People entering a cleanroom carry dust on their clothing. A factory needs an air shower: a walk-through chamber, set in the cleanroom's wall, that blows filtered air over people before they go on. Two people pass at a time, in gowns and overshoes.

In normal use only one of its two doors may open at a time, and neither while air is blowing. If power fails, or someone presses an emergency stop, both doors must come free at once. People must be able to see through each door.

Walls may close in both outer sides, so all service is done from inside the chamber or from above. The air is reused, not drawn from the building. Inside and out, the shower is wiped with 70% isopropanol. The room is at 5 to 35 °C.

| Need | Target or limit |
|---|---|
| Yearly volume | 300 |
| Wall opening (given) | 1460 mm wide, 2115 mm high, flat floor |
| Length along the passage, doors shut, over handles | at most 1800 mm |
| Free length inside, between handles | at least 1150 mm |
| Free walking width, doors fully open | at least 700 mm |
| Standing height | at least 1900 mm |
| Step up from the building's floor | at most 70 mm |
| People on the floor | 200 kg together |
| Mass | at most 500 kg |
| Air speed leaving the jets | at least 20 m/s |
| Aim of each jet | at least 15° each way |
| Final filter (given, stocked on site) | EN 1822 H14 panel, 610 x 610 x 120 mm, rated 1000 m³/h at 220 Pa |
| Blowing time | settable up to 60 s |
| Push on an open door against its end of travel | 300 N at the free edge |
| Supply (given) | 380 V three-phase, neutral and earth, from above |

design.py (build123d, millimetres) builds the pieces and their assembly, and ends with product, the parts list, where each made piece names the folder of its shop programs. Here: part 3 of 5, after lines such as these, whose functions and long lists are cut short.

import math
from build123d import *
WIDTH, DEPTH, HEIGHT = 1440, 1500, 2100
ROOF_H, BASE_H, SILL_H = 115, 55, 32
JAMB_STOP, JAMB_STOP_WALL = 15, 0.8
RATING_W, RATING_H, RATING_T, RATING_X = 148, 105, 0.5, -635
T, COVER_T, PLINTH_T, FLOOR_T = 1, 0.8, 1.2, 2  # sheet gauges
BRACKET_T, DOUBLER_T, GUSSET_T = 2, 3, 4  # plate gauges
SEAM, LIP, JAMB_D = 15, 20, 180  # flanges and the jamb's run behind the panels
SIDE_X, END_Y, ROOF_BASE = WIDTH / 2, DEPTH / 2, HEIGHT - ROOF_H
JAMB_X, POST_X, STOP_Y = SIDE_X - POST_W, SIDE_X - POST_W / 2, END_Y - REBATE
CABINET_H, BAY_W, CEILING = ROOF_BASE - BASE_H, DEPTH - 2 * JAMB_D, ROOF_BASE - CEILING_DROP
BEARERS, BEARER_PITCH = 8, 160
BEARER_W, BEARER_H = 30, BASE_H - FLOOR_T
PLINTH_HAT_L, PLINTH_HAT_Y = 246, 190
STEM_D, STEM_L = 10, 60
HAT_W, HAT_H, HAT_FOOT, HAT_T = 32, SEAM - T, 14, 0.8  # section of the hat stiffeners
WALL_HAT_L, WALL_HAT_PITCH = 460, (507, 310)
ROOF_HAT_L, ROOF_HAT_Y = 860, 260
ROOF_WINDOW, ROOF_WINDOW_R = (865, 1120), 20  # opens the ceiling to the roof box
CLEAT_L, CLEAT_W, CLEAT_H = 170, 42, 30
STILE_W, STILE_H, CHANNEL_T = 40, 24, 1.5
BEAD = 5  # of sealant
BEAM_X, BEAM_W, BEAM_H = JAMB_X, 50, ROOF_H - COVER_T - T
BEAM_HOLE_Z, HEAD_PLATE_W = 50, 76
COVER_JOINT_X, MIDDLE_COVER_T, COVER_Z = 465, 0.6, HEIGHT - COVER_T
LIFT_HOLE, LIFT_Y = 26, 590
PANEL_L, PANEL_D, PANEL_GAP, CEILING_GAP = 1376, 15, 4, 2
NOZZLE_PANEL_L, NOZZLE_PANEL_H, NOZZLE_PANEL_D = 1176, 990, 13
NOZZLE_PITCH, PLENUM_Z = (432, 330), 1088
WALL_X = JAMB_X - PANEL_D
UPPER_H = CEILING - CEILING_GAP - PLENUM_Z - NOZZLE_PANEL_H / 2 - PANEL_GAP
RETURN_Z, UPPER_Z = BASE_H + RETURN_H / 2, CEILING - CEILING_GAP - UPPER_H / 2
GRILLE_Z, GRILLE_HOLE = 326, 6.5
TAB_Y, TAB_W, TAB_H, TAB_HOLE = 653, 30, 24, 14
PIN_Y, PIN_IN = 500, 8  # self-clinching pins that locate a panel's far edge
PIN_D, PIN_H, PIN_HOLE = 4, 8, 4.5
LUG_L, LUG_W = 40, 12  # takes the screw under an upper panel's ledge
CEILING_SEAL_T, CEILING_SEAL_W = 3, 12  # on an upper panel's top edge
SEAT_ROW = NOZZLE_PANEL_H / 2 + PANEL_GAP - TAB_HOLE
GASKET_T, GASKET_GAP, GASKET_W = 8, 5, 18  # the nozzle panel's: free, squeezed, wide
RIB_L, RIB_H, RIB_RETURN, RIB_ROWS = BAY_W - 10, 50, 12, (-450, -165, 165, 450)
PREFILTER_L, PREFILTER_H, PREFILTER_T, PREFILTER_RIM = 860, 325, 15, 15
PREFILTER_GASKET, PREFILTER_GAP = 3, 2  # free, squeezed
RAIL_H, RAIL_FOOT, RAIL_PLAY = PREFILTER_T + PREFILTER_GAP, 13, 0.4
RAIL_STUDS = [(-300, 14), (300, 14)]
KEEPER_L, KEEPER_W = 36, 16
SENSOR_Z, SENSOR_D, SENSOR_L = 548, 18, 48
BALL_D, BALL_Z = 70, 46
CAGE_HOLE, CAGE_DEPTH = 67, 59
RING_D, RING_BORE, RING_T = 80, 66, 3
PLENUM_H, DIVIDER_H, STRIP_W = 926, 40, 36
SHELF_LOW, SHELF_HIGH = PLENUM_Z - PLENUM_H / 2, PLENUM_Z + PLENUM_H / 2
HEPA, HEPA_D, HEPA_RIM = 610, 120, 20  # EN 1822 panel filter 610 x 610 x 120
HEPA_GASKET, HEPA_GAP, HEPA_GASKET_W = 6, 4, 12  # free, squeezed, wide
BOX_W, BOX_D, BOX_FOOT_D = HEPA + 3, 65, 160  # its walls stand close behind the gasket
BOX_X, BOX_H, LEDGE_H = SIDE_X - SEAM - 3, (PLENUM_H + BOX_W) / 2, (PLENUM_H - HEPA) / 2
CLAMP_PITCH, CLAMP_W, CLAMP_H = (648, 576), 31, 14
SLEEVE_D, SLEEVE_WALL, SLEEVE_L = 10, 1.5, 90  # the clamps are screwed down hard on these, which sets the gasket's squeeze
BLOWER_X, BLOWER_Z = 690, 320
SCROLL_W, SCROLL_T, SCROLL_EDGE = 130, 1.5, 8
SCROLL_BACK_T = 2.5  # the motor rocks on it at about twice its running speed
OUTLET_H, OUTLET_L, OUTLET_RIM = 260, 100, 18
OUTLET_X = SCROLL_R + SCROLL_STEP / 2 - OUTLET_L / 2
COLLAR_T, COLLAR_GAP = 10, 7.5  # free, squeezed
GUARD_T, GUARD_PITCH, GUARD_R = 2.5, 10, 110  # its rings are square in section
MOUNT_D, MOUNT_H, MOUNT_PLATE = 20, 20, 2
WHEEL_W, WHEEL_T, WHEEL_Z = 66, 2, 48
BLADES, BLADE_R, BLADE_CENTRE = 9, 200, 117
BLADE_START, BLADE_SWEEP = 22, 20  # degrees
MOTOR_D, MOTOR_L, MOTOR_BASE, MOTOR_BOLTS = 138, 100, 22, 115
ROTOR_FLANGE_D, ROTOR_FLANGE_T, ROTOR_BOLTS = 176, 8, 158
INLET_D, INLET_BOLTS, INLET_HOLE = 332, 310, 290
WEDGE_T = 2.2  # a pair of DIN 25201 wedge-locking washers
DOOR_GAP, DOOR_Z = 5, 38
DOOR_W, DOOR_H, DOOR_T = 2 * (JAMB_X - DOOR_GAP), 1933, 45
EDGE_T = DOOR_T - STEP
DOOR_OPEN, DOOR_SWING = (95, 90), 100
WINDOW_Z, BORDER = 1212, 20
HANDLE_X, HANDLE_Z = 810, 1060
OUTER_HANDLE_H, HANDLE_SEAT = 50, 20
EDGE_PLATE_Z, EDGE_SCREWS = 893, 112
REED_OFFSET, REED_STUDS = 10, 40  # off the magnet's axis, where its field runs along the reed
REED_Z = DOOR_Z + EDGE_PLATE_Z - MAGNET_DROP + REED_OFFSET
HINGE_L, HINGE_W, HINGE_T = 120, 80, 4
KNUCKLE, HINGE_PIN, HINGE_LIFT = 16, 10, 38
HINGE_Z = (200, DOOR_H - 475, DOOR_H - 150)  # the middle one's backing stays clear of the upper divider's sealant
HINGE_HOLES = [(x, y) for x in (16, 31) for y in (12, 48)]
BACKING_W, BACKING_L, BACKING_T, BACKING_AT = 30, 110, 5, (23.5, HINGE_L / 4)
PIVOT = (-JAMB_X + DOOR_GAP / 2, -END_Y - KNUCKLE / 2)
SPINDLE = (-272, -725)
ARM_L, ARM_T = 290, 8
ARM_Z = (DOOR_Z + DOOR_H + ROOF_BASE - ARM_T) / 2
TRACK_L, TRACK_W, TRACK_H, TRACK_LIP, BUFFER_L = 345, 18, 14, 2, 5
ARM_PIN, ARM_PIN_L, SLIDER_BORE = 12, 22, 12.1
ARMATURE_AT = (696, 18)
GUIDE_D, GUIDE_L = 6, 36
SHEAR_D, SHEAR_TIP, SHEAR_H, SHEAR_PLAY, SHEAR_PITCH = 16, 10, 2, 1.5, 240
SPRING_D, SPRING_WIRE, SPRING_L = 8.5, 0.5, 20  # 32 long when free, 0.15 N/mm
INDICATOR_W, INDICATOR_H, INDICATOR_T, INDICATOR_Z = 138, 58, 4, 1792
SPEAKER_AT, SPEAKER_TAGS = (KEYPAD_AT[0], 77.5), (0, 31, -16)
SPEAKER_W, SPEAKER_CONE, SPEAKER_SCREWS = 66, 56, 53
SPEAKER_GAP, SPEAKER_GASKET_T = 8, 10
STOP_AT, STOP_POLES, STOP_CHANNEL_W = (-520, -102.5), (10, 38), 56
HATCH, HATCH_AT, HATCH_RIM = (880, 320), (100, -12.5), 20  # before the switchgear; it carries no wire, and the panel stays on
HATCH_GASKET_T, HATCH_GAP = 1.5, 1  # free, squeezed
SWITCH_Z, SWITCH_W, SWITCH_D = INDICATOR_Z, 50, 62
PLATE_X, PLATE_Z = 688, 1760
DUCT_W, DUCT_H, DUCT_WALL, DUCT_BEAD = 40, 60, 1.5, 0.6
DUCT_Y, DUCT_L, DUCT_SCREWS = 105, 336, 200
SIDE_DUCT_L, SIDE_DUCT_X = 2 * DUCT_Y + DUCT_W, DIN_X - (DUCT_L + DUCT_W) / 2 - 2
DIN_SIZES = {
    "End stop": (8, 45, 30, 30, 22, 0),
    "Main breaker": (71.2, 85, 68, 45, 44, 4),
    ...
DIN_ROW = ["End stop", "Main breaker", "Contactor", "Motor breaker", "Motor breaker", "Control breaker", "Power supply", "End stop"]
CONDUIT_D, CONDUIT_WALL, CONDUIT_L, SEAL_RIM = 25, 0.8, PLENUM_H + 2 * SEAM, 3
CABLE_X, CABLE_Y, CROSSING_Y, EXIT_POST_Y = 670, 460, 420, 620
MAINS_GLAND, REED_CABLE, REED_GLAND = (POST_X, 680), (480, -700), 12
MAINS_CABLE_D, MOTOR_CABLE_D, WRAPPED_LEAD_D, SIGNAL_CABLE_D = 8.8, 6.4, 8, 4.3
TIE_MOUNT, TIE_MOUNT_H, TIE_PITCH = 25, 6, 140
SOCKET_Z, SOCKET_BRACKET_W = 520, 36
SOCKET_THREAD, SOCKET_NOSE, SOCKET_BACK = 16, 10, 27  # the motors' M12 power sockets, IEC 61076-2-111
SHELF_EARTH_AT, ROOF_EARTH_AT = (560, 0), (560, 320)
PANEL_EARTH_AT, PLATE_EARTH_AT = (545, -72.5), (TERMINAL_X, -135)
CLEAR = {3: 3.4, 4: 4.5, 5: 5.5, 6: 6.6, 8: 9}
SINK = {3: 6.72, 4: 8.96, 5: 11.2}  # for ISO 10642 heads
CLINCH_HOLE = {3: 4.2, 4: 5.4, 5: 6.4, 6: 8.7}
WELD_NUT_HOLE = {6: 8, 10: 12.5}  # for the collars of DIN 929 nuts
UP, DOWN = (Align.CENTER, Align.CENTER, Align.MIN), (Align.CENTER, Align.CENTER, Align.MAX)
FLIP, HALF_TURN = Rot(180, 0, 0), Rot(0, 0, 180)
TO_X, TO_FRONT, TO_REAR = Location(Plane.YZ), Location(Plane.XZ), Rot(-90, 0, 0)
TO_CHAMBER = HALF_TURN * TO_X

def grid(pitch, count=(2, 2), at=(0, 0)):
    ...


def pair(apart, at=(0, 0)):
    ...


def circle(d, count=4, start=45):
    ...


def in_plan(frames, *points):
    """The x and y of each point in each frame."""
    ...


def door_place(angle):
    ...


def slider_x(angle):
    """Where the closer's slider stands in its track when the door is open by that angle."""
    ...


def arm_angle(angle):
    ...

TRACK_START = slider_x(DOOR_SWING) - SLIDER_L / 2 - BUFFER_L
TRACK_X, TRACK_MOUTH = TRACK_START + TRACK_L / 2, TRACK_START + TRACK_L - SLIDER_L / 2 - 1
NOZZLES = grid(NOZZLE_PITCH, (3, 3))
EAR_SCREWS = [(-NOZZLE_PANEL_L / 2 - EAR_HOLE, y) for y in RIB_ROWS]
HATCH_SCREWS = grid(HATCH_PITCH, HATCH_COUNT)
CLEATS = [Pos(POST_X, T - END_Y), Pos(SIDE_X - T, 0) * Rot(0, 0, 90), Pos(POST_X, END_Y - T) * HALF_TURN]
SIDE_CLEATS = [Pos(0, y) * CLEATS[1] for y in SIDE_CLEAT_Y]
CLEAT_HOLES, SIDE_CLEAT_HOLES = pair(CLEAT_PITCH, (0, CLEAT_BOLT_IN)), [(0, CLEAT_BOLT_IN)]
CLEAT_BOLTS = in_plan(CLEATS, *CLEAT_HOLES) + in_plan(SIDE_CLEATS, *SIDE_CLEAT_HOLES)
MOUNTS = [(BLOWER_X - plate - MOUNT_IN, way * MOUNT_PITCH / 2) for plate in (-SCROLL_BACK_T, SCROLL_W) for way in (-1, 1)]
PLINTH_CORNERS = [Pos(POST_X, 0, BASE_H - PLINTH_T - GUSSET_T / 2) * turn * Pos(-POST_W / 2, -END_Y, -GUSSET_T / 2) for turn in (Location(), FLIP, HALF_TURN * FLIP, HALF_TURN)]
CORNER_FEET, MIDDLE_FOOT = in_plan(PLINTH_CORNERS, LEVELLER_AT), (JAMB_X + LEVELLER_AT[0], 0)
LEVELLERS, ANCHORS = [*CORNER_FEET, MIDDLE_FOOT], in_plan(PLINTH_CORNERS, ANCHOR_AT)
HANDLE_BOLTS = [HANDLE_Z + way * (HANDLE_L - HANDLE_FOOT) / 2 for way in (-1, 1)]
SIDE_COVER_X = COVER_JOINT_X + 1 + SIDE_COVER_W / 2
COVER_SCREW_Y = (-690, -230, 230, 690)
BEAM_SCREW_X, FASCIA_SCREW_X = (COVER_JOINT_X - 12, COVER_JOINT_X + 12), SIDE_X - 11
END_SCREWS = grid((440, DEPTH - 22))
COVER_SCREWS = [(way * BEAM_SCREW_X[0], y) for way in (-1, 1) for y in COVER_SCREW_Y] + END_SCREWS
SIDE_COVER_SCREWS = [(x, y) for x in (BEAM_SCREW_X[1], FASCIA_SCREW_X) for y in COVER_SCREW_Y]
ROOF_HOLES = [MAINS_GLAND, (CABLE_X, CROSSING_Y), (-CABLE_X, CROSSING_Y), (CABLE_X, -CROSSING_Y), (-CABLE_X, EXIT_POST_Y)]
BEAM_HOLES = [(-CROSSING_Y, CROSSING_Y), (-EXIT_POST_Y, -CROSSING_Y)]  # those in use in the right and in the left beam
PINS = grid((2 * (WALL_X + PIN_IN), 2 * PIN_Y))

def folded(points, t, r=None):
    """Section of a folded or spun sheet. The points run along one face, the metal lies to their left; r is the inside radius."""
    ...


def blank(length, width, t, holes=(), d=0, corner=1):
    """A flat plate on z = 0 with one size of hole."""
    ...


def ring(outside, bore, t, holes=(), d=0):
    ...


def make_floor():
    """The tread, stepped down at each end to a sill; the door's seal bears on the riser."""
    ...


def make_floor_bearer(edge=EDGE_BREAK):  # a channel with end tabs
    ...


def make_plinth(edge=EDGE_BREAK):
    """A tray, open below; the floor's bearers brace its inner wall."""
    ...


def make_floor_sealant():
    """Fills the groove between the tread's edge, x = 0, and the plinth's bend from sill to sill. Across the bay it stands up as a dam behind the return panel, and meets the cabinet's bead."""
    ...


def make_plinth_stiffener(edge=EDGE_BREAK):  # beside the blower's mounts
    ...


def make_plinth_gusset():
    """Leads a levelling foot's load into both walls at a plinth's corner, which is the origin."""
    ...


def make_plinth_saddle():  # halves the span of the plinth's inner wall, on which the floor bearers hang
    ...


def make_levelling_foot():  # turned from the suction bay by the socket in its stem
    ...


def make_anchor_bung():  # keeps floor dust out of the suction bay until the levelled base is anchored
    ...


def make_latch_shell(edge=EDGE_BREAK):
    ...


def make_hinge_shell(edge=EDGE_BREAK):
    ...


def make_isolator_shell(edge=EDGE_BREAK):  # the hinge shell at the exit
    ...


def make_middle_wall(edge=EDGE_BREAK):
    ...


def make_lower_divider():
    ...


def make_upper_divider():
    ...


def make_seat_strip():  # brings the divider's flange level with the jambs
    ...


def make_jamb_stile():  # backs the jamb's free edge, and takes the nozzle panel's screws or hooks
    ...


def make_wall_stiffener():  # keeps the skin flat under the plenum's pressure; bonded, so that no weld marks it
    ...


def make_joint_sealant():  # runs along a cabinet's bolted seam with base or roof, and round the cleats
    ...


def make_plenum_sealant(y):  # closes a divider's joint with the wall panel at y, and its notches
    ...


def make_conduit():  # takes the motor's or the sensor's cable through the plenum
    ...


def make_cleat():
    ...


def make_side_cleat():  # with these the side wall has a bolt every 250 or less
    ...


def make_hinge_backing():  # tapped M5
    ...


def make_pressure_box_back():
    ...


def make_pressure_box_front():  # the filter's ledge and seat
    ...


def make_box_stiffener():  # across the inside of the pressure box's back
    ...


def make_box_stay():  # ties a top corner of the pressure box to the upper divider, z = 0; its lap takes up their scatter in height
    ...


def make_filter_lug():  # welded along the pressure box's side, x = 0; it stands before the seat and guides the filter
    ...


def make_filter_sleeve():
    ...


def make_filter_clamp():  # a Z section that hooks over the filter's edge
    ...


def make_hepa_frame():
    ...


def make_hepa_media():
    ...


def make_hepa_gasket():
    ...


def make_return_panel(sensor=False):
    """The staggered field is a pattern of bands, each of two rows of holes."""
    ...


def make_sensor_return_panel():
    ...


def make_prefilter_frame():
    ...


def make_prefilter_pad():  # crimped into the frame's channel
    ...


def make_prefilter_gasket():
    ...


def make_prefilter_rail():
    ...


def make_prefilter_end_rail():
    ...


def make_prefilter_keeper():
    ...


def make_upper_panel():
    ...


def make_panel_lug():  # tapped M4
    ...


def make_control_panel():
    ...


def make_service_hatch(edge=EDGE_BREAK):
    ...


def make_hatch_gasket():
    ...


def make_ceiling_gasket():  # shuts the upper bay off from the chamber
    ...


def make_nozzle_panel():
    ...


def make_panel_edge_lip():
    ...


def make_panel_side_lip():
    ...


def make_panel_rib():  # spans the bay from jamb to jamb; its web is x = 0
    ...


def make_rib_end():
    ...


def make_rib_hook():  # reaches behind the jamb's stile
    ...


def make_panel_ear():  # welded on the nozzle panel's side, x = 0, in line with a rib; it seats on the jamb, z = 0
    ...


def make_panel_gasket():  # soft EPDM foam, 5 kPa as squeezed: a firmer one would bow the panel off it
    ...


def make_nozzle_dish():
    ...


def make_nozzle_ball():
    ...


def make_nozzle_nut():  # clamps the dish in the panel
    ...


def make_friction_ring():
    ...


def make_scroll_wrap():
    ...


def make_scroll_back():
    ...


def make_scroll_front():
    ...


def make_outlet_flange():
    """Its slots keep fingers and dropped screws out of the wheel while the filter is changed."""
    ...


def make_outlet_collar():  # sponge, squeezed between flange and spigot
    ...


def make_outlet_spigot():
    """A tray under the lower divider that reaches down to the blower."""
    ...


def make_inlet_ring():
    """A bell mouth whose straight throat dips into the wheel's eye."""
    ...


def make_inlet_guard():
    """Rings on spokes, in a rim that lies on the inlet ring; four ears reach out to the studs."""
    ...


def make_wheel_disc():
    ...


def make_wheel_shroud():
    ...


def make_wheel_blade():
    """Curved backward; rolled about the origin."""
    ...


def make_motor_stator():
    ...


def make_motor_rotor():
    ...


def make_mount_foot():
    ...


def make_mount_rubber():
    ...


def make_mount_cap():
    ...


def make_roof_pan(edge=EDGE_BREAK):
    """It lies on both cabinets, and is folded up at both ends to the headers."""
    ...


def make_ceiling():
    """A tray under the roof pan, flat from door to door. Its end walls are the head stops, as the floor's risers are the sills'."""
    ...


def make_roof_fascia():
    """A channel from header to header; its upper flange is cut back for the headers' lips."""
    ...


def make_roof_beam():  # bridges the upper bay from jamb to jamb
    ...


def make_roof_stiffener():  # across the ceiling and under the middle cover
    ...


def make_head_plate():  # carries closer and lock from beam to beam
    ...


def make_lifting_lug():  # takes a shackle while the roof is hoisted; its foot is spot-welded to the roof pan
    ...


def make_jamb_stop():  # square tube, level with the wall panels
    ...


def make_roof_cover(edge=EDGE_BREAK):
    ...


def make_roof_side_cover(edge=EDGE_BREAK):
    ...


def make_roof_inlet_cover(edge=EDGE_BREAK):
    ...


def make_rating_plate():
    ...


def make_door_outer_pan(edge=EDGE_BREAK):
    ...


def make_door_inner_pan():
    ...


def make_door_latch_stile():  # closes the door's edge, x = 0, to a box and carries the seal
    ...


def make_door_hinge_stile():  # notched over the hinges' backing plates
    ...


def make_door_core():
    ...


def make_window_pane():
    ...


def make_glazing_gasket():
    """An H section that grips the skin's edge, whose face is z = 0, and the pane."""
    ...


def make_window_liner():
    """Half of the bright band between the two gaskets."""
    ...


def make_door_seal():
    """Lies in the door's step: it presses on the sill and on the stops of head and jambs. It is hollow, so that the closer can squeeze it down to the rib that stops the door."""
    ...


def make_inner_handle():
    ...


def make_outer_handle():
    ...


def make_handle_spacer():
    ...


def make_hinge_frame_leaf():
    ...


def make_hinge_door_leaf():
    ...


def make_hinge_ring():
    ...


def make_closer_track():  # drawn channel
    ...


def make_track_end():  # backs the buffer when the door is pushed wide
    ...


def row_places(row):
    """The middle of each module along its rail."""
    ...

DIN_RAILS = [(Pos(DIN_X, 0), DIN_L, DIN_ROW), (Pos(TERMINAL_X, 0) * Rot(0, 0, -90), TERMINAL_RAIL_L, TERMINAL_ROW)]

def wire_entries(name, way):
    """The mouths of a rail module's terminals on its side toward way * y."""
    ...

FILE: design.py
def make_din_device(name):
    """A module for the 35 mm rail, whose face is z = 5.5; each pole has a wire entry and a screw above and below."""
    wide, high, deep, nose, shoulder, poles = DIN_SIZES[name]
    with BuildPart() as part:
        Box(wide, high, shoulder + 5.5, align=UP)
        Box(wide, nose, deep + 5.5, align=UP)
        Box(wide, 32, 5.5, align=UP, mode=Mode.SUBTRACT)
        with Locations((0, 0, 5.5)):
            Box(wide, 35.1, 1.05, align=DOWN, mode=Mode.SUBTRACT)
        if poles:
            with Locations(*wire_entries(name, 1), *wire_entries(name, -1)):
                Box(0.7 * wide / poles, 16, 8, mode=Mode.SUBTRACT)
            with Locations(*[(*at, shoulder + 5.5) for at in grid((wide / poles, (high + nose) / 2), (poles, 2))]):
                Hole(min(3, 0.35 * wide / poles), 5)
        if "breaker" in name:
            with Locations((0, 5, deep + 5.5)):  # toggle
                Box(wide - 6, 6, 7, align=UP)
    return part.part


def wire_duct(long, gaps):
    """A slotted duct with a bead for its lid; fingers are broken out at the gaps, each given as (x, side, width)."""
    half, top = DUCT_W / 2, DUCT_H
    wall = [(half, 0), (half, top - 3), (half + DUCT_BEAD, top - 3), (half + DUCT_BEAD, top - 2), (half, top), (half - DUCT_WALL, top), (half - DUCT_WALL, DUCT_WALL)]
    with BuildPart() as part:
        with BuildSketch(Plane.YZ):
            Polygon(*wall, *[(-y, z) for y, z in wall[::-1]], align=None)
        extrude(amount=long / 2, both=True)
        with Locations(*[(*at, 10) for at in grid((20, 0), (int(long // 20), 1))]):
            Box(8, 2 * DUCT_W, DUCT_H, align=UP, mode=Mode.SUBTRACT)
        for x, way, wide in gaps:
            with Locations((x, way * half, 10)):
                Box(wide, 4 * DUCT_WALL, DUCT_H, align=UP, mode=Mode.SUBTRACT)
        with Locations(*pair(DUCT_SCREWS)):
            Hole(CLEAR[4] / 2, DUCT_WALL)
    return part.part


def make_wire_duct(way):  # runs beside the switchgear, which lies toward way * y
    return wire_duct(DUCT_L, [(x, way, 22) for x in row_places(DIN_ROW)[1:-1]])


def make_side_duct():  # joins the two ducts and serves the terminals
    return wire_duct(SIDE_DUCT_L, [(-DUCT_Y, 1, DUCT_W), (DUCT_Y, 1, DUCT_W), (0, -1, 108)])


def make_duct_lid(long):
    half, skin = DUCT_W / 2 + DUCT_BEAD, 1.2
    leg = [(half, 0), (half, -3), (half - 0.5, -3), (half - 0.5, -3.5), (half, -5), (half + skin, -5), (half + skin, skin)]
    with BuildPart() as part:
        with BuildSketch(Plane.YZ.shift_origin((0, 0, DUCT_H))):
            Polygon(*leg, *[(-y, z) for y, z in leg[::-1]], align=None)
        extrude(amount=long / 2, both=True)
    return part.part


def make_tie_mount():  # the cable runs along x
    with BuildPart() as part:
        add(blank(TIE_MOUNT, TIE_MOUNT, 2, corner=3))
        Box(10, 8, TIE_MOUNT_H, align=UP)
        with Locations((0, 0, 2)):
            Box(5.5, 8, 2.2, align=UP, mode=Mode.SUBTRACT)
    return part.part


def make_conduit_bung(cable=0):  # its rim lies on the tube's end at z = 0
    with BuildPart() as part:
        Cylinder(CONDUIT_D / 2 - CONDUIT_WALL + 0.2, 10, align=DOWN)
        chamfer(part.edges().sort_by(Axis.Z)[0], 1.5)
        Cylinder(CONDUIT_D / 2 + 1, SEAL_RIM, align=UP)
        if cable:
            Hole(cable / 2)
    return part.part


def make_snap_bushing():
    r = CONDUIT_D / 2 - 0.05
    with BuildPart() as part:
        with BuildSketch(Plane.XZ):
            Polygon((r - 1.2, -1.5), (r + 2, -1.5), (r + 2, 0), (r, 0), (r, T), (r + 0.6, T), (r + 0.6, T + 0.5), (r - 0.3, 8), (r - 1.2, 8), align=None)
        revolve(axis=Axis.Z)
        with PolarLocations(r, 4):
            Box(6, 1.5, 8, align=UP, mode=Mode.SUBTRACT)
    return part.part


def make_socket_bracket():
    wall = SIDE_X - T - CABLE_X
    with BuildPart() as part:
        extrude(Plane.XZ * folded([(-SOCKET_BRACKET_W / 2, 0), (wall, 0), (wall, CLEAT_H)], BRACKET_T), SOCKET_BRACKET_W / 2, both=True)
        Hole(SOCKET_THREAD / 2 + 0.1, BRACKET_T)
    return part.part


def make_motor_socket():  # fitted from the rear; z = 0 is the bracket's front face
    with BuildPart() as part:
        with Locations((0, 0, BRACKET_T)):
            Cylinder(SOCKET_THREAD / 2, SOCKET_NOSE + BRACKET_T, align=DOWN)
            Cone(SOCKET_THREAD / 2, 5, SOCKET_BACK - BRACKET_T, align=UP)
        with BuildSketch(Plane.XY.offset(BRACKET_T)):
            RegularPolygon(19 / 2, 6, major_radius=False)
        extrude(amount=6)
        with Locations((0, 0, -SOCKET_NOSE)):
            Hole(12 / 2, 9)
            Cylinder(8 / 2, 9, align=UP)  # contact carrier
    return part.part


def make_cable_gland(d, long, flats, high, bore):
    with BuildPart() as part:
        Cylinder(flats / 2 - 0.5, high, align=UP)
        fillet(part.edges().sort_by(Axis.Z)[-1], flats / 6)
        with BuildSketch(Plane.XY, Plane.XY.offset(high / 3)):
            RegularPolygon(flats / 2, 6, major_radius=False)
        extrude(amount=high / 4)
        Cylinder(d / 2, long, align=DOWN)
        Hole(bore / 2)
    return part.part


# ---------------------------------------------------------------- Fasteners

def make_rod(d, length):
    with BuildPart() as part:
        Cylinder(d / 2, length, align=UP)
    return part.part


def make_nut(d, flats, high):
    with BuildPart() as part:
        with BuildSketch():
            RegularPolygon(flats / 2, 6, major_radius=False)
            Circle(d / 2, mode=Mode.SUBTRACT)
        extrude(amount=high)
    return part.part


def make_lock_nut(d, flats, high, overall):
    with BuildPart() as part:
        add(make_nut(d, flats, high))
        Cylinder(flats / 2 - 0.3, overall, align=UP)
        Hole(d / 2)
    return part.part


def make_flange_nut():  # DIN 6923 M6
    with BuildPart() as part:
        add(make_nut(6, 10, 6))
        add(ring(14.2, 6, 1.5))
    return part.part


def make_weld_nut(d, flats, high, collar):  # DIN 929
    with BuildPart() as part:
        add(make_nut(d, flats, high))
        Cylinder(WELD_NUT_HOLE[d] / 2 - 0.05, collar, align=DOWN)
        Hole(d / 2)
    return part.part


def make_wing_nut():  # DIN 315 M4
    with BuildPart() as part:
        with BuildSketch(Plane.XZ):
            Polygon((-3.5, 1.8), (3.5, 1.8), (10, 7), (10, 9.2), (6.8, 10.4), (2.5, 5.2), (-2.5, 5.2), (-6.8, 10.4), (-10, 9.2), (-10, 7), align=None)
        extrude(amount=0.8, both=True)
        Cone(4, 3.2, 5.2, align=UP)
        Hole(4 / 2)
    return part.part


def make_clinch_nut(d, outside, high):
    with BuildPart() as part:
        Cylinder(outside / 2, high, align=UP)
        Cylinder(CLINCH_HOLE[d] / 2, 0.9, align=DOWN)
        Hole(d / 2)
    return part.part


def make_panel_pin():  # its head lies under the sheet's far face, z = 0
    with BuildPart() as part:
        Cylinder(PIN_D / 2, PIN_H, align=UP)
        chamfer(part.edges().sort_by(Axis.Z)[-1], 0.8)
        Cylinder(PIN_HOLE / 2 + 0.04, T, align=UP)
        Cylinder(6.1 / 2, 0.4, align=DOWN)
    return part.part


def make_weld_stud(d, length):
    with BuildPart() as part:
        Cylinder(d / 2 + 0.75, 1, align=UP)
        Cylinder(d / 2, length, align=UP)
    return part.part


def make_set_screw(d, length):
    with BuildPart() as part:
        Cylinder(d / 2, length, align=DOWN)
        with BuildSketch():
            RegularPolygon(d / 4, 6, major_radius=False)
        extrude(amount=-3, mode=Mode.SUBTRACT)
    return part.part


def make_hex_bolt(d, length, flats, high):
    with BuildPart() as part:
        with BuildSketch():
            RegularPolygon(flats / 2, 6, major_radius=False)
        extrude(amount=high)
        Cylinder(d / 2, length, align=DOWN)
    return part.part


def make_screw(d, length, head, high, crown=0, key=0):
    """A round head with that crown radius, or countersunk without; a socket for that key, or a cross recess without."""
    top = high if crown else 0
    with BuildPart() as part:
        if crown:
            Cylinder(head / 2, high, align=UP)
            fillet(part.edges().sort_by(Axis.Z)[-1], crown)
        else:
            Cone(d / 2, head / 2, high, align=DOWN)
        Cylinder(d / 2, length, align=DOWN)
        with BuildSketch(Plane.XY.offset(top)):
            if key:
                RegularPolygon(key / 2, 6, major_radius=False)
            else:
                Rectangle(d, d / 4)
                Rectangle(d / 4, d)
        extrude(amount=-0.55 * high, mode=Mode.SUBTRACT)
    return part.part


# ---------------------------------------------------------------- Where the copies stand

def on(frames, *places):
    """Each place in each frame; a place is a Location or a point."""
    return [f * (p if isinstance(p, Location) else Pos(*p)) for f in frames for p in places]


def at_level(points, z, turn=Location()):
    return [Pos(x, y, z) * turn for x, y in points]


SIDES = [Location(), HALF_TURN]  # right cabinet and entry end; left cabinet and exit end
DOORS = [side * door_place(angle) for side, angle in zip(SIDES, DOOR_OPEN)]
ARMS = [side * Pos(*SPINDLE, ARM_Z) * Rot(0, 0, arm_angle(angle)) for side, angle in zip(SIDES, DOOR_OPEN)]
ARM_PINS = on(ARMS, (ARM_L, 0, ARM_T - ARM_PIN_L))
SLIDERS = [door * Pos(slider_x(angle), EDGE_T / 2, DOOR_H - TRACK_H) for door, angle in zip(DOORS, DOOR_OPEN)]
FRAME_HINGES = on(SIDES, *[Pos(PIVOT[0], -END_Y, DOOR_Z + z) * TO_FRONT for z in HINGE_Z])
DOOR_HINGES = on(DOORS, *[Pos(-DOOR_GAP / 2, 0, z) * TO_FRONT for z in HINGE_Z])
GLAZING = on(DOORS, Pos(DOOR_W / 2, 0, WINDOW_Z) * TO_REAR, Pos(DOOR_W / 2, DOOR_T, WINDOW_Z) * TO_FRONT)
EDGE_PLATES = on(DOORS, Pos(DOOR_W, EDGE_T / 2, EDGE_PLATE_Z) * TO_X)
LEVELLER_PLACES = on(SIDES, *LEVELLERS)
ARMATURES = on(DOORS, (*ARMATURE_AT, DOOR_H))
SPRING_SEATS = on(ARMATURES, *at_level(pair(SHEAR_PITCH), -GUIDE_L - SPRING_L))
REEDS = on(SIDES, Pos(JAMB_X + T, EDGE_T / 2 - END_Y, REED_Z) * TO_X)
REED_HOLES = grid((0, REED_STUDS), (1, 2))
INDICATORS = on(SIDES, Pos(POST_X, -END_Y, INDICATOR_Z) * TO_FRONT)
CLEAT_PLACES, SIDE_CLEAT_PLACES = (on(SIDES, *on([Pos(0, 0, BASE_H)], *row), *on([Pos(0, 0, ROOF_BASE)], *on(row, Rot(0, 180, 0)))) for row in (CLEATS, SIDE_CLEATS))
COVER_NUTS = END_SCREWS + in_plan(SIDES, *[(x, y) for x in (*BEAM_SCREW_X, FASCIA_SCREW_X) for y in COVER_SCREW_Y])
BOXES = on(SIDES, (BOX_X, 0, SHELF_LOW))
FILTERS = on(SIDES, Pos(BOX_X - BOX_D - HEPA_GAP - HEPA_D, 0, PLENUM_Z) * TO_X)
BLOWERS = on(SIDES, Pos(BLOWER_X, 0, BLOWER_Z) * TO_CHAMBER)
OUTLETS = on(BLOWERS, Pos(OUTLET_X, OUTLET_H, SCROLL_W / 2) * TO_REAR)
MOUNT_PLACES = on(SIDES, *at_level(MOUNTS, BASE_H))
REAR_MOUNTS, FRONT_MOUNTS = (on(SIDES, *at_level(two, BASE_H + MOUNT_H + foot)) for two, foot in ((MOUNTS[:2], SCROLL_BACK_T), (MOUNTS[2:], SCROLL_T)))
RETURN_PANELS, NOZZLE_PANELS, UPPER_PANELS = (on(SIDES, Pos(WALL_X, 0, z) * TO_X) for z in (RETURN_Z, PLENUM_Z, UPPER_Z))
LIPS = on(NOZZLE_PANELS, *on(SIDES, (0, 0, PANEL_D - GASKET_GAP)))
NOZZLE_PLACES = on(NOZZLE_PANELS, *NOZZLES)
RIBS = on(NOZZLE_PANELS, *[(0, y - LIP / 2, T) for y in RIB_ROWS])  # the lowest one's end plates rest on the divider
TAB_SCREWS = pair(2 * TAB_Y, (0, -SEAT_ROW))
GRILLES = on(RETURN_PANELS, (0, GRILLE_Z - RETURN_Z, T))
PREFILTERS = on(GRILLES, (0, 0, T + PREFILTER_GAP))
RAILS = on(GRILLES, *on(SIDES, (0, PREFILTER_H / 2)))
KEEPERS = on(RAILS, *at_level(RAIL_STUDS, RAIL_H + T))
LUGS = on(UPPER_PANELS, *[Pos(x, T - UPPER_H / 2, PANEL_D - LUG_W / 2) * TO_REAR for x in (-TAB_Y, TAB_Y)])
CONTROL_PANEL = UPPER_PANELS[0]
HATCH_PLACE = CONTROL_PANEL * Pos(*HATCH_AT, -HATCH_GAP) * FLIP
STOP = CONTROL_PANEL * Pos(*STOP_AT) * FLIP
SWITCH = Pos(POST_X, END_Y, SWITCH_Z) * HALF_TURN * TO_FRONT
SENSOR = Pos(WALL_X, 0, SENSOR_Z) * TO_X

SPEAKER = CONTROL_PANEL * Pos(*SPEAKER_AT, SPEAKER_GAP + 1) * FLIP
SPEAKER_HOLES = grid((SPEAKER_SCREWS, SPEAKER_SCREWS), at=SPEAKER_AT)
PLATE = Pos(PLATE_X, 0, PLATE_Z) * TO_CHAMBER
SOCKETS = [Pos(0, CABLE_Y, SOCKET_Z) * side * Pos(CABLE_X, 0) for side in SIDES]
STATORS = [BLOWERS[0], BLOWERS[1] * HALF_TURN]  # both leads leave toward the exit
EARTHS = [*on(SIDES, (*SHELF_EARTH_AT, SHELF_HIGH + T)), CONTROL_PANEL * Pos(*PANEL_EARTH_AT, T), Pos(*ROOF_EARTH_AT, ROOF_BASE + T), PLATE * Pos(*PLATE_EARTH_AT)]
EARTH_SEATS = on(EARTHS, (0, 0, 6.2))  # where each ring terminal lies, on the first nut
MODULES = [(name, PLATE * rail * Pos(x, 0, 2)) for rail, _, row in DIN_RAILS for name, x in zip(row, row_places(row))]


def din_places(name):
    return [place for module, place in MODULES if module == name]


def conduit_ends(x, y):
    return [Pos(x, y, SHELF_HIGH + SEAM), Pos(x, y, SHELF_LOW - SEAM) * FLIP]


MOTOR_BUNGS, SENSOR_BUNGS = conduit_ends(CABLE_X, CABLE_Y) + conduit_ends(-CABLE_X, CABLE_Y), conduit_ends(CABLE_X, -CABLE_Y)

# Tie mounts: the copy that they stick on, its face, and for each the place on that face and the cable's direction in degrees
RIGHT_WALL, LEFT_WALL = on(SIDES, Pos(SIDE_X - T, 0) * TO_CHAMBER)
RIGHT_JAMB, LEFT_JAMB = on(SIDES, Pos(JAMB_X + T, REED_CABLE[1]) * TO_X)
REED_TIE_Z, PLATE_TIE_Y, PANEL_TIE_Y = [1690, *range(1430, REED_Z, -TIE_PITCH)], 120, -162.5
TIE_FACES = [
    ("Mounting plate-1", PLATE, {"left out": (-CROSSING_Y, PLATE_TIE_Y, 90), "feeder in": (-CABLE_Y, 0, 0), "right out": (-CABLE_Y, -PLATE_TIE_Y, 90), "bonds out": (-400, -PLATE_TIE_Y, 90),
                                 "roof out": (350, PLATE_TIE_Y, 0), "entry out": (440, 20, 0), "sensor plug": (400, -25, -20), "sensor out": (CABLE_Y, -PLATE_TIE_Y, 90), "panel out": (160, -PLATE_TIE_Y, 30),
                                 "controller in": (132, 50, 90)}),
    ("Ceiling-1", Pos(0, 0, CEILING + T), {**{f"crossing {n + 1}": ((2 - n) * TIE_PITCH, CROSSING_Y, 0) for n in range(5)}, "roof 1": (260, -CROSSING_Y, 0), "roof 3": (130, 0, 90)}),
    ("Roof pan-1", Pos(0, 0, ROOF_BASE + T), {**{f"roof {5 + n}": (-20 - n * TIE_PITCH, EXIT_POST_Y, 0) for n in range(3)}, "entry lock": (150, -ROOF_WINDOW[1] / 2 - LIP, 90)}),
    *[(f"Roof stiffener-{k}", Pos(0, way * ROOF_HAT_Y, CEILING + T + HAT_H), {f"roof {2 * k}": (130, 0, 90)}) for k, way in ((1, -1), (2, 1))],
    ("Control panel-1", CONTROL_PANEL * Pos(0, 0, T), {f"panel {n}": (x, PANEL_TIE_Y, 0) for n, x in enumerate((-365, -465), 1)}),
    ("Latch shell-1", RIGHT_WALL, {"post 1": (590, 1780, 0)}),
    ("Latch shell-2", LEFT_WALL, {"post 2": (EXIT_POST_Y, 1840, 90), "left bay": (440, 1770, 90), "plug 2": (390, 380, 45)}),
    ("Isolator shell-1", RIGHT_WALL, {"plug 1": (-390, 380, -45)}),
    *[(f"Latch shell-{k}", jamb, {f"jamb {k}{n}": (0, z, 90) for n, z in zip("abcde", REED_TIE_Z)}) for k, jamb in ((1, RIGHT_JAMB), (2, LEFT_JAMB))],
    *[(f"Upper divider-{k}", Pos(way * SHELF_EARTH_AT[0], 0, SHELF_HIGH + T), {f"shelf {k}": (0, 140, 90)}) for k, way in ((1, 1), (2, -1))],
    ("Lower divider-1", Pos(0, 0, SHELF_LOW - T) * FLIP, {"sensor turn": (590, 440, 35), "sensor bay": (540, 340, 90)}),
    *[(f"Scroll back-{k}", stator * Pos(0, 0, -SCROLL_BACK_T) * FLIP, {f"scroll {k}": (-130, 0, 0)}) for k, stator in enumerate(STATORS, 1)]]
TIES = {name: (host, face * Pos(x, y) * Rot(0, 0, turn)) for host, face, spots in TIE_FACES for name, (x, y, turn) in spots.items()}


def each(piece, places):
    return [place * piece for place in places]


if __name__ == "__main__":
    nut3, nut6 = make_nut(3, 5.5, 2.4), make_nut(6, 10, 5.2)
    welded6, welded10 = make_weld_nut(6, 11, 5, 0.6), make_weld_nut(STEM_D, 17, 8, 1.15)
    lock4, lock5, lock6 = make_lock_nut(4, 7, 3.2, 5), make_lock_nut(5, 8, 4.7, 6.2), make_lock_nut(6, 10, 5.2, 7)
    clinch3, clinch4, clinch5, clinch6 = make_clinch_nut(3, 6.3, 1.5), make_clinch_nut(4, 7.9, 2), make_clinch_nut(5, 8.7, 2), make_clinch_nut(6, 11, 4)
    washer6, serrated6, wedge6 = ring(12, 6.4, 1.6), ring(10, 6.4, 1), ring(10.8, 6.5, WEDGE_T)
    button4, button5, sunk5 = make_screw(4, 8, 7.6, 2.2, 1.8, 2.5), make_screw(5, 10, 9.5, 2.75, 2.3, 3), make_screw(5, 12, SINK[5], 3.1, key=3)
    pan3, pan4 = make_screw(3, 6, 5.6, 2.4, 1.3), make_screw(4, 6, 8, 3.1, 1.7)

    assembly = Compound(children=[
        Location() * make_floor(),  # Floor-1
        *each(make_floor_bearer(), at_level(grid((0, BEARER_PITCH), (1, BEARERS), (0, -BEARER_W / 2)), BEARER_H / 2, TO_REAR)),  # Floor bearer
        *each(make_plinth(), on(SIDES, (POST_X, 0, BASE_H))),  # Plinth
        *each(welded6, on(SIDES, *at_level(CLEAT_BOLTS + MOUNTS, BASE_H - PLINTH_T, FLIP))),  # Plinth nut
        *each(make_plinth_stiffener(), on(SIDES, *at_level([(POST_X, -PLINTH_HAT_Y), (POST_X, PLINTH_HAT_Y)], BASE_H - PLINTH_T, FLIP))),  # Plinth stiffener
        *each(make_plinth_gusset(), on(SIDES, *PLINTH_CORNERS)),  # Plinth gusset
        *each(welded10, on(SIDES, *at_level(CORNER_FEET, BASE_H - PLINTH_T - GUSSET_T, FLIP))),  # Gusset weld nut
        *each(make_plinth_saddle(), on(SIDES, Pos(POST_X, 0, BASE_H - PLINTH_T) * FLIP)),  # Plinth saddle
        *each(welded10, on(SIDES, Pos(*MIDDLE_FOOT, BASE_H - PLINTH_T - DOUBLER_T) * FLIP)),  # Saddle weld nut
        *each(make_floor_sealant(), on(SIDES, (JAMB_X, 0, BASE_H))),  # Floor sealant
        *each(make_levelling_foot(), LEVELLER_PLACES),  # Levelling foot
        *each(make_nut(STEM_D, 16, 8.4), on(LEVELLER_PLACES, (0, 0, BASE_H))),  # Foot lock nut
        *each(make_anchor_bung(), on(SIDES, *at_level(ANCHORS, BASE_H))),  # Anchor hole bung
        *each(make_panel_pin(), at_level(PINS, BASE_H - FLOOR_T) + at_level(PINS, CEILING + T, FLIP)),  # Panel pin

        *each(make_latch_shell(), on(SIDES, (POST_X, -END_Y, BASE_H))),  # Latch shell
        Pos(POST_X, END_Y, BASE_H) * make_isolator_shell(),  # Isolator shell-1
        HALF_TURN * Pos(POST_X, END_Y, BASE_H) * make_hinge_shell(),  # Hinge shell-1
        *each(make_middle_wall(), on(SIDES, (SIDE_X, 0, BASE_H))),  # Middle wall
        *each(make_lower_divider(), on(SIDES, (POST_X, 0, SHELF_LOW))),  # Lower divider
        *each(make_upper_divider(), on(SIDES, (POST_X, 0, SHELF_HIGH))),  # Upper divider
        *each(clinch5, on(NOZZLE_PANELS, *at_level(TAB_SCREWS, PANEL_D + 2 * T))),  # Divider nut
        *each(make_seat_strip(), on(NOZZLE_PANELS, (0, -SEAT_ROW, PANEL_D), (0, SEAT_ROW, PANEL_D))),  # Seat strip
        *each(make_jamb_stile(), on(NOZZLE_PANELS, *at_level(pair(BAY_W + STILE_W), PANEL_D + T))),  # Jamb stile
        *each(clinch5, on(NOZZLE_PANELS, *at_level(EAR_SCREWS, PANEL_D + T + CHANNEL_T))),  # Stile nut
        *each(make_jamb_stop(), on(SIDES, *[(JAMB_X - JAMB_STOP / 2, way * (STOP_Y - JAMB_STOP / 2), BASE_H) for way in (-1, 1)])),  # Jamb stop
        *each(make_wall_stiffener(), on([RIGHT_WALL, LEFT_WALL], *grid(WALL_HAT_PITCH, (3, 2), (0, PLENUM_Z)))),  # Wall stiffener
        *each(make_joint_sealant(), on(SIDES, (0, 0, BASE_H), (0, 0, ROOF_BASE - BEAD))),  # Joint sealant
        *each(make_plenum_sealant(END_Y), on(SIDES, *on([Pos(0, 0, SHELF_LOW), Pos(0, 0, SHELF_HIGH - BEAD)], Pos(0, 0, BEAD) * FLIP, Location()))),  # Corner sealant
        *each(make_plenum_sealant(0), on(SIDES, (0, 0, SHELF_LOW), (0, 0, SHELF_HIGH - BEAD))),  # Middle sealant
        *each(make_conduit(), on(SIDES, *[(CABLE_X, y, SHELF_LOW - SEAM) for y in (-CABLE_Y, CABLE_Y)])),  # Conduit
        *each(make_conduit_bung(MOTOR_CABLE_D), MOTOR_BUNGS),  # Motor cable grommet
        *each(make_conduit_bung(SIGNAL_CABLE_D), SENSOR_BUNGS),  # Signal cable grommet
        *each(make_conduit_bung(), conduit_ends(-CABLE_X, -CABLE_Y)),  # Blind grommet
        *each(make_cleat(), CLEAT_PLACES),  # Cleat
        *each(washer6, on(CLEAT_PLACES, *at_level(CLEAT_HOLES, BRACKET_T))),  # Cleat washer
        *each(make_hex_bolt(6, 12, 10, 4), on(CLEAT_PLACES, *at_level(CLEAT_HOLES, BRACKET_T + 1.6))),  # Cleat bolt
        *each(make_side_cleat(), SIDE_CLEAT_PLACES),  # Side cleat
        *each(washer6, on(SIDE_CLEAT_PLACES, *at_level(SIDE_CLEAT_HOLES, BRACKET_T))),  # Side cleat washer
        *each(make_hex_bolt(6, 12, 10, 4), on(SIDE_CLEAT_PLACES, *at_level(SIDE_CLEAT_HOLES, BRACKET_T + 1.6))),  # Side cleat bolt
        *each(make_hinge_backing(), on(FRAME_HINGES, HALF_TURN * Pos(*BACKING_AT, -T - BACKING_T)) + on(DOOR_HINGES, (*BACKING_AT, -T - BACKING_T))),  # Hinge backing
        *each(make_pressure_box_back(), BOXES),  # Pressure box back
        *each(make_pressure_box_front(), BOXES),  # Pressure box front
        *each(make_box_stiffener(), on(BOXES, Pos(-T, 0, BOX_H / 2) * TO_CHAMBER * Rot(0, 0, 90))),  # Box stiffener
        *each(make_filter_lug(), on(FILTERS, *on(SIDES, *[(BOX_W / 2, y, SLEEVE_L) for y, _ in pair(CLAMP_PITCH[1])]))),  # Filter lug
        *each(clinch6, on(FILTERS, *on(SIDES, *[(CLAMP_PITCH[0] / 2, y, SLEEVE_L + DOUBLER_T) for y, _ in pair(CLAMP_PITCH[1])]))),  # Filter lug nut
        *each(make_box_stay(), on(on(BOXES, (-BOX_D / 2, 0, PLENUM_H)), *on(SIDES, (0, BOX_W / 2 + DOUBLER_T)))),  # Box stay
        *each(make_hepa_frame(), FILTERS),  # HEPA filter frame
        *each(make_hepa_media(), FILTERS),  # HEPA filter media
        *each(make_hepa_gasket(), on(FILTERS, (0, 0, HEPA_D + HEPA_GAP + T / 2 - HEPA_GASKET))),  # HEPA filter gasket
        *each(make_filter_clamp(), on(FILTERS, *on(SIDES, FLIP * Pos(0, CLAMP_PITCH[1] / 2)))),  # Filter clamp
        *each(make_filter_sleeve(), on(FILTERS, *grid(CLAMP_PITCH))),  # Filter sleeve
        *each(serrated6, on(FILTERS, *at_level(grid(CLAMP_PITCH), -BRACKET_T, FLIP))),  # Filter clamp washer
        *each(make_screw(6, 100, 10, 6, 0.6, 5), on(FILTERS, *at_level(grid(CLAMP_PITCH), -BRACKET_T - 1, FLIP))),  # Filter clamp screw

        *each(make_scroll_back(), on(BLOWERS, (0, 0, -SCROLL_BACK_T))),  # Scroll back
        *each(make_scroll_wrap(), BLOWERS),  # Scroll wrap
        *each(make_scroll_front(), on(BLOWERS, (0, 0, SCROLL_W))),  # Scroll front
        *each(make_outlet_flange(), on(OUTLETS, (0, 0, -SCROLL_T))),  # Outlet flange
        *each(make_outlet_collar(), on(OUTLETS, (0, 0, (COLLAR_GAP - COLLAR_T) / 2))),  # Outlet collar
        *each(make_outlet_spigot(), on(OUTLETS, (0, 0, COLLAR_GAP))),  # Outlet spigot
        *each(make_motor_stator(), STATORS),  # Fan motor stator
        *each(make_motor_rotor(), BLOWERS),  # Fan motor rotor
        *each(wedge6, on(BLOWERS, *at_level(circle(MOTOR_BOLTS), -SCROLL_BACK_T, FLIP))),  # Motor lock washer
        *each(make_hex_bolt(6, 16, 10, 4), on(BLOWERS, *at_level(circle(MOTOR_BOLTS), -SCROLL_BACK_T - WEDGE_T, FLIP))),  # Motor bolt
        *each(make_wheel_disc(), on(BLOWERS, (0, 0, WHEEL_Z))),  # Impeller disc
        *each(make_wheel_blade(), on(BLOWERS, *on(PolarLocations(0, BLADES), Pos(-BLADE_CENTRE, 0, WHEEL_Z + WHEEL_T) * Rot(0, 0, -BLADE_START - BLADE_SWEEP)))),  # Impeller vane
        *each(make_wheel_shroud(), on(BLOWERS, (0, 0, WHEEL_Z + WHEEL_T + WHEEL_W))),  # Impeller shroud
        *each(ring(10.8, 5.4, WEDGE_T), on(BLOWERS, *at_level(circle(ROTOR_BOLTS), WHEEL_Z + WHEEL_T))),  # Impeller lock washer
        *each(make_screw(5, 12, 8.5, 5, 0.5, 4), on(BLOWERS, *at_level(circle(ROTOR_BOLTS), WHEEL_Z + WHEEL_T + WEDGE_T))),  # Impeller screw
        *each(make_rod(5, 16), on(BLOWERS, *at_level(circle(INLET_BOLTS), SCROLL_W))),  # Inlet stud
        *each(make_inlet_ring(), on(BLOWERS, (0, 0, SCROLL_W + SCROLL_T))),  # Inlet ring
        *each(make_inlet_guard(), on(BLOWERS, (0, 0, SCROLL_W + SCROLL_T + T))),  # Inlet guard
        *each(lock5, on(BLOWERS, *at_level(circle(INLET_BOLTS), SCROLL_W + SCROLL_T + T + GUARD_T))),  # Inlet nut
        *each(make_mount_foot(), MOUNT_PLACES),  # Rubber mount foot
        *each(make_mount_rubber(), MOUNT_PLACES),  # Rubber mount body
        *each(make_mount_cap(), MOUNT_PLACES),  # Rubber mount cap
        *each(serrated6, FRONT_MOUNTS),  # Mount washer
        *each(make_hex_bolt(6, 8, 10, 4), on(FRONT_MOUNTS, (0, 0, 1))),  # Mount bolt
        *each(wedge6, REAR_MOUNTS),  # Rear mount washer
        *each(make_hex_bolt(6, 10, 10, 4), on(REAR_MOUNTS, (0, 0, WEDGE_T))),  # Rear mount bolt
        *each(make_socket_bracket(), SOCKETS),  # Socket bracket
        *each(make_motor_socket(), SOCKETS),  # Power socket
        *each(make_nut(SOCKET_THREAD, 19, 3), on(SOCKETS, FLIP)),  # Socket nut

        *each(make_nozzle_panel(), NOZZLE_PANELS),  # Nozzle panel
        *each(make_panel_rib(), on(RIBS, Rot(0, 0, 90))),  # Panel rib
        *each(make_rib_end(), on(RIBS, Pos(-RIB_L / 2, -DOUBLER_T) * HALF_TURN * TO_FRONT)),  # Rib end
        *each(make_rib_hook(), on(RIBS, Pos(RIB_L / 2, 0) * TO_FRONT)),  # Rib hook
        *each(make_panel_edge_lip(), on(LIPS, (0, NOZZLE_PANEL_H / 2))),  # Panel edge lip
        *each(make_panel_side_lip(), on(LIPS, Rot(0, 0, 90) * Pos(0, NOZZLE_PANEL_L / 2))),  # Panel side lip
        *each(make_panel_ear(), on(NOZZLE_PANELS, *[Pos(-NOZZLE_PANEL_L / 2, y, PANEL_D) * Rot(0, 180, 0) for y in RIB_ROWS])),  # Panel ear
        *each(make_panel_gasket(), on(NOZZLE_PANELS, (0, 0, PANEL_D - GASKET_GAP - T))),  # Panel gasket
        *each(button5, on(NOZZLE_PANELS, *at_level(EAR_SCREWS, PANEL_D - BRACKET_T, FLIP))),  # Ear screw
        *each(make_nozzle_dish(), NOZZLE_PLACES),  # Nozzle dish
        *each(make_nozzle_ball(), on(NOZZLE_PLACES, (0, 0, BALL_Z))),  # Nozzle ball
        *each(make_friction_ring(), on(NOZZLE_PLACES, (0, 0, CAGE_DEPTH - RING_T))),  # Friction ring
        *each(make_nozzle_nut(), on(NOZZLE_PLACES, (0, 0, T))),  # Nozzle nut
        RETURN_PANELS[0] * make_sensor_return_panel(),  # Sensor return panel-1
        RETURN_PANELS[1] * make_return_panel(),  # Return panel-1
        *each(make_prefilter_frame(), PREFILTERS),  # Prefilter frame
        *each(make_prefilter_pad(), PREFILTERS),  # Prefilter media
        *each(make_prefilter_gasket(), on(PREFILTERS, (0, 0, -(PREFILTER_GAP + PREFILTER_GASKET) / 2))),  # Prefilter gasket
        *each(make_prefilter_rail(), RAILS),  # Prefilter rail
        *each(make_prefilter_end_rail(), on(GRILLES, *on(SIDES, Rot(0, 0, 90) * Pos(0, PREFILTER_L / 2)))),  # Prefilter end rail
        *each(make_rod(4, 12), on(KEEPERS, (0, 0, -T))),  # Prefilter stud
        *each(make_prefilter_keeper(), on(KEEPERS, (0, -KEEPER_L / 4))),  # Prefilter keeper
        *each(make_wing_nut(), on(KEEPERS, (0, 0, BRACKET_T))),  # Prefilter wing nut
        CONTROL_PANEL * make_control_panel(),  # Control panel-1
        UPPER_PANELS[1] * make_upper_panel(),  # Upper panel-1
        *each(make_ceiling_gasket(), on(UPPER_PANELS, Pos(0, (UPPER_H + CEILING_GAP - CEILING_SEAL_T) / 2, PIN_IN) * TO_REAR)),  # Ceiling gasket
        HATCH_PLACE * make_service_hatch(),  # Service hatch-1
        HATCH_PLACE * Pos(0, 0, -HATCH_GASKET_T) * make_hatch_gasket(),  # Hatch gasket-1
        *each(clinch4, on([HATCH_PLACE], *at_level(HATCH_SCREWS, -HATCH_GAP - T, FLIP))),  # Hatch nut
        *each(button4, on([HATCH_PLACE], *at_level(HATCH_SCREWS, T))),  # Hatch screw
        *each(button5, on(NOZZLE_PANELS, *at_level(TAB_SCREWS, PANEL_D - T, FLIP))),  # Panel screw
        *each(make_panel_lug(), LUGS),  # Panel lug
        *each(make_screw(4, 10, 7.6, 2.2, 1.8, 2.5), on(LUGS, Pos(0, 0, -T) * FLIP)),  # Upper panel screw

        Pos(0, 0, ROOF_BASE) * make_roof_pan(),  # Roof pan-1
        Pos(0, 0, CEILING) * make_ceiling(),  # Ceiling-1
        *each(make_roof_fascia(), on(SIDES, (SIDE_X, 0, ROOF_BASE + T))),  # Roof fascia
        *each(make_roof_beam(), on(SIDES, Pos(BEAM_X, 0, ROOF_BASE + T) * HALF_TURN)),  # Roof beam
        *each(make_roof_stiffener(), on([Pos(0, 0, CEILING + T), Pos(0, 0, COVER_Z) * FLIP], (0, -ROOF_HAT_Y), (0, ROOF_HAT_Y))),  # Roof stiffener
        *each(make_head_plate(), on(SIDES, (0, 0, ROOF_BASE + T))),  # Head plate
        *each(make_lifting_lug(), on(SIDES, *at_level([(BEAM_X, y + DOUBLER_T / 2) for y in (-LIFT_Y, LIFT_Y)], ROOF_BASE + T, TO_FRONT))),  # Lifting lug
        *each(make_flange_nut(), on(SIDES, *at_level(CLEAT_BOLTS, ROOF_BASE + T))),  # Roof nut
        Pos(0, 0, COVER_Z) * make_roof_cover(),  # Roof cover-1
        Pos(SIDE_COVER_X, 0, COVER_Z) * make_roof_inlet_cover(),  # Roof inlet cover-1
        HALF_TURN * Pos(SIDE_COVER_X, 0, COVER_Z) * make_roof_side_cover(),  # Roof side cover-1
        *each(clinch4, at_level(COVER_NUTS, COVER_Z - T, FLIP)),  # Cover nut
        *each(button4, at_level(COVER_SCREWS, COVER_Z + MIDDLE_COVER_T) + on(SIDES, *at_level(SIDE_COVER_SCREWS, HEIGHT))),  # Cover screw
        Pos(RATING_X, -END_Y, HEIGHT - ROOF_H / 2) * TO_FRONT * make_rating_plate(),  # Rating plate-1
        *each(make_snap_bushing(), at_level(ROOF_HOLES, ROOF_BASE) + [side * Pos(BEAM_X, y, ROOF_BASE + T + BEAM_HOLE_Z) * TO_X for side, holes in zip(SIDES, BEAM_HOLES) for y in holes]),  # Roof bushing
        *each(make_cable_gland(REED_GLAND, 8, 15, 21, SIGNAL_CABLE_D), on(SIDES, (*REED_CABLE, SHELF_HIGH + T))),  # Divider gland
        *each(make_nut(REED_GLAND, 18, 5), on(SIDES, Pos(*REED_CABLE, SHELF_HIGH) * FLIP)),  # Divider gland nut
        Pos(*MAINS_GLAND, HEIGHT) * make_cable_gland(20, 9, 25, 27, MAINS_CABLE_D),  # Cable gland-1
        Pos(*MAINS_GLAND, HEIGHT - COVER_T) * FLIP * make_nut(20, 26, 6),  # Gland nut-1

        *each(make_door_outer_pan(), DOORS),  # Door outer pan
        *each(make_door_inner_pan(), DOORS),  # Door inner pan
        *each(make_door_hinge_stile(), on(DOORS, (0, 0, DOOR_H / 2))),  # Door hinge stile
        *each(make_door_latch_stile(), on(DOORS, Pos(DOOR_W, 0, DOOR_H / 2) * Rot(0, 180, 0))),  # Door latch stile
        *each(make_door_core(), DOORS),  # Door core
        *each(make_window_liner(), on(on(DOORS, Pos(DOOR_W / 2, DOOR_T / 2, WINDOW_Z) * TO_FRONT), *SIDES)),  # Window liner
        *each(make_glazing_gasket(), GLAZING),  # Glazing gasket
        *each(make_window_pane(), GLAZING),  # Window pane
        *each(make_door_seal(), on(DOORS, Pos(DOOR_W / 2, EDGE_T, DOOR_H / 2) * TO_REAR)),  # Door seal
        *each(make_inner_handle(), on(DOORS, Pos(HANDLE_X, DOOR_T, HANDLE_Z) * TO_REAR)),  # Inner handle
        *each(make_outer_handle(), on(DOORS, Pos(HANDLE_X, 0, HANDLE_Z) * TO_FRONT)),  # Outer handle
        *each(make_handle_spacer(), on(DOORS, *[Pos(HANDLE_X, T, z) * TO_REAR for z in HANDLE_BOLTS])),  # Handle spacer
        *each(make_screw(8, 80, 13, 8, 0.8, 6), on(DOORS, *[Pos(HANDLE_X, -HANDLE_SEAT, z) * TO_FRONT for z in HANDLE_BOLTS])),  # Handle screw
        *each(make_hinge_frame_leaf(), FRAME_HINGES),  # Hinge frame leaf
        *each(make_hinge_ring(), on(FRAME_HINGES, Pos(0, -0.5, KNUCKLE / 2) * TO_REAR)),  # Hinge ring
        *each(make_hinge_door_leaf(), DOOR_HINGES),  # Hinge door leaf
        *each(sunk5, on(on(FRAME_HINGES, HALF_TURN) + DOOR_HINGES, *at_level(HINGE_HOLES, HINGE_T))),  # Hinge screw
        *each(make_closer_track(), on(DOORS, (TRACK_X, EDGE_T / 2, DOOR_H - TRACK_H - BRACKET_T))),  # Closer track
        *each(make_track_end(), on(DOORS, Pos(TRACK_START - GUSSET_T, EDGE_T / 2, DOOR_H - (TRACK_H + T) / 2) * TO_X)),  # Track end
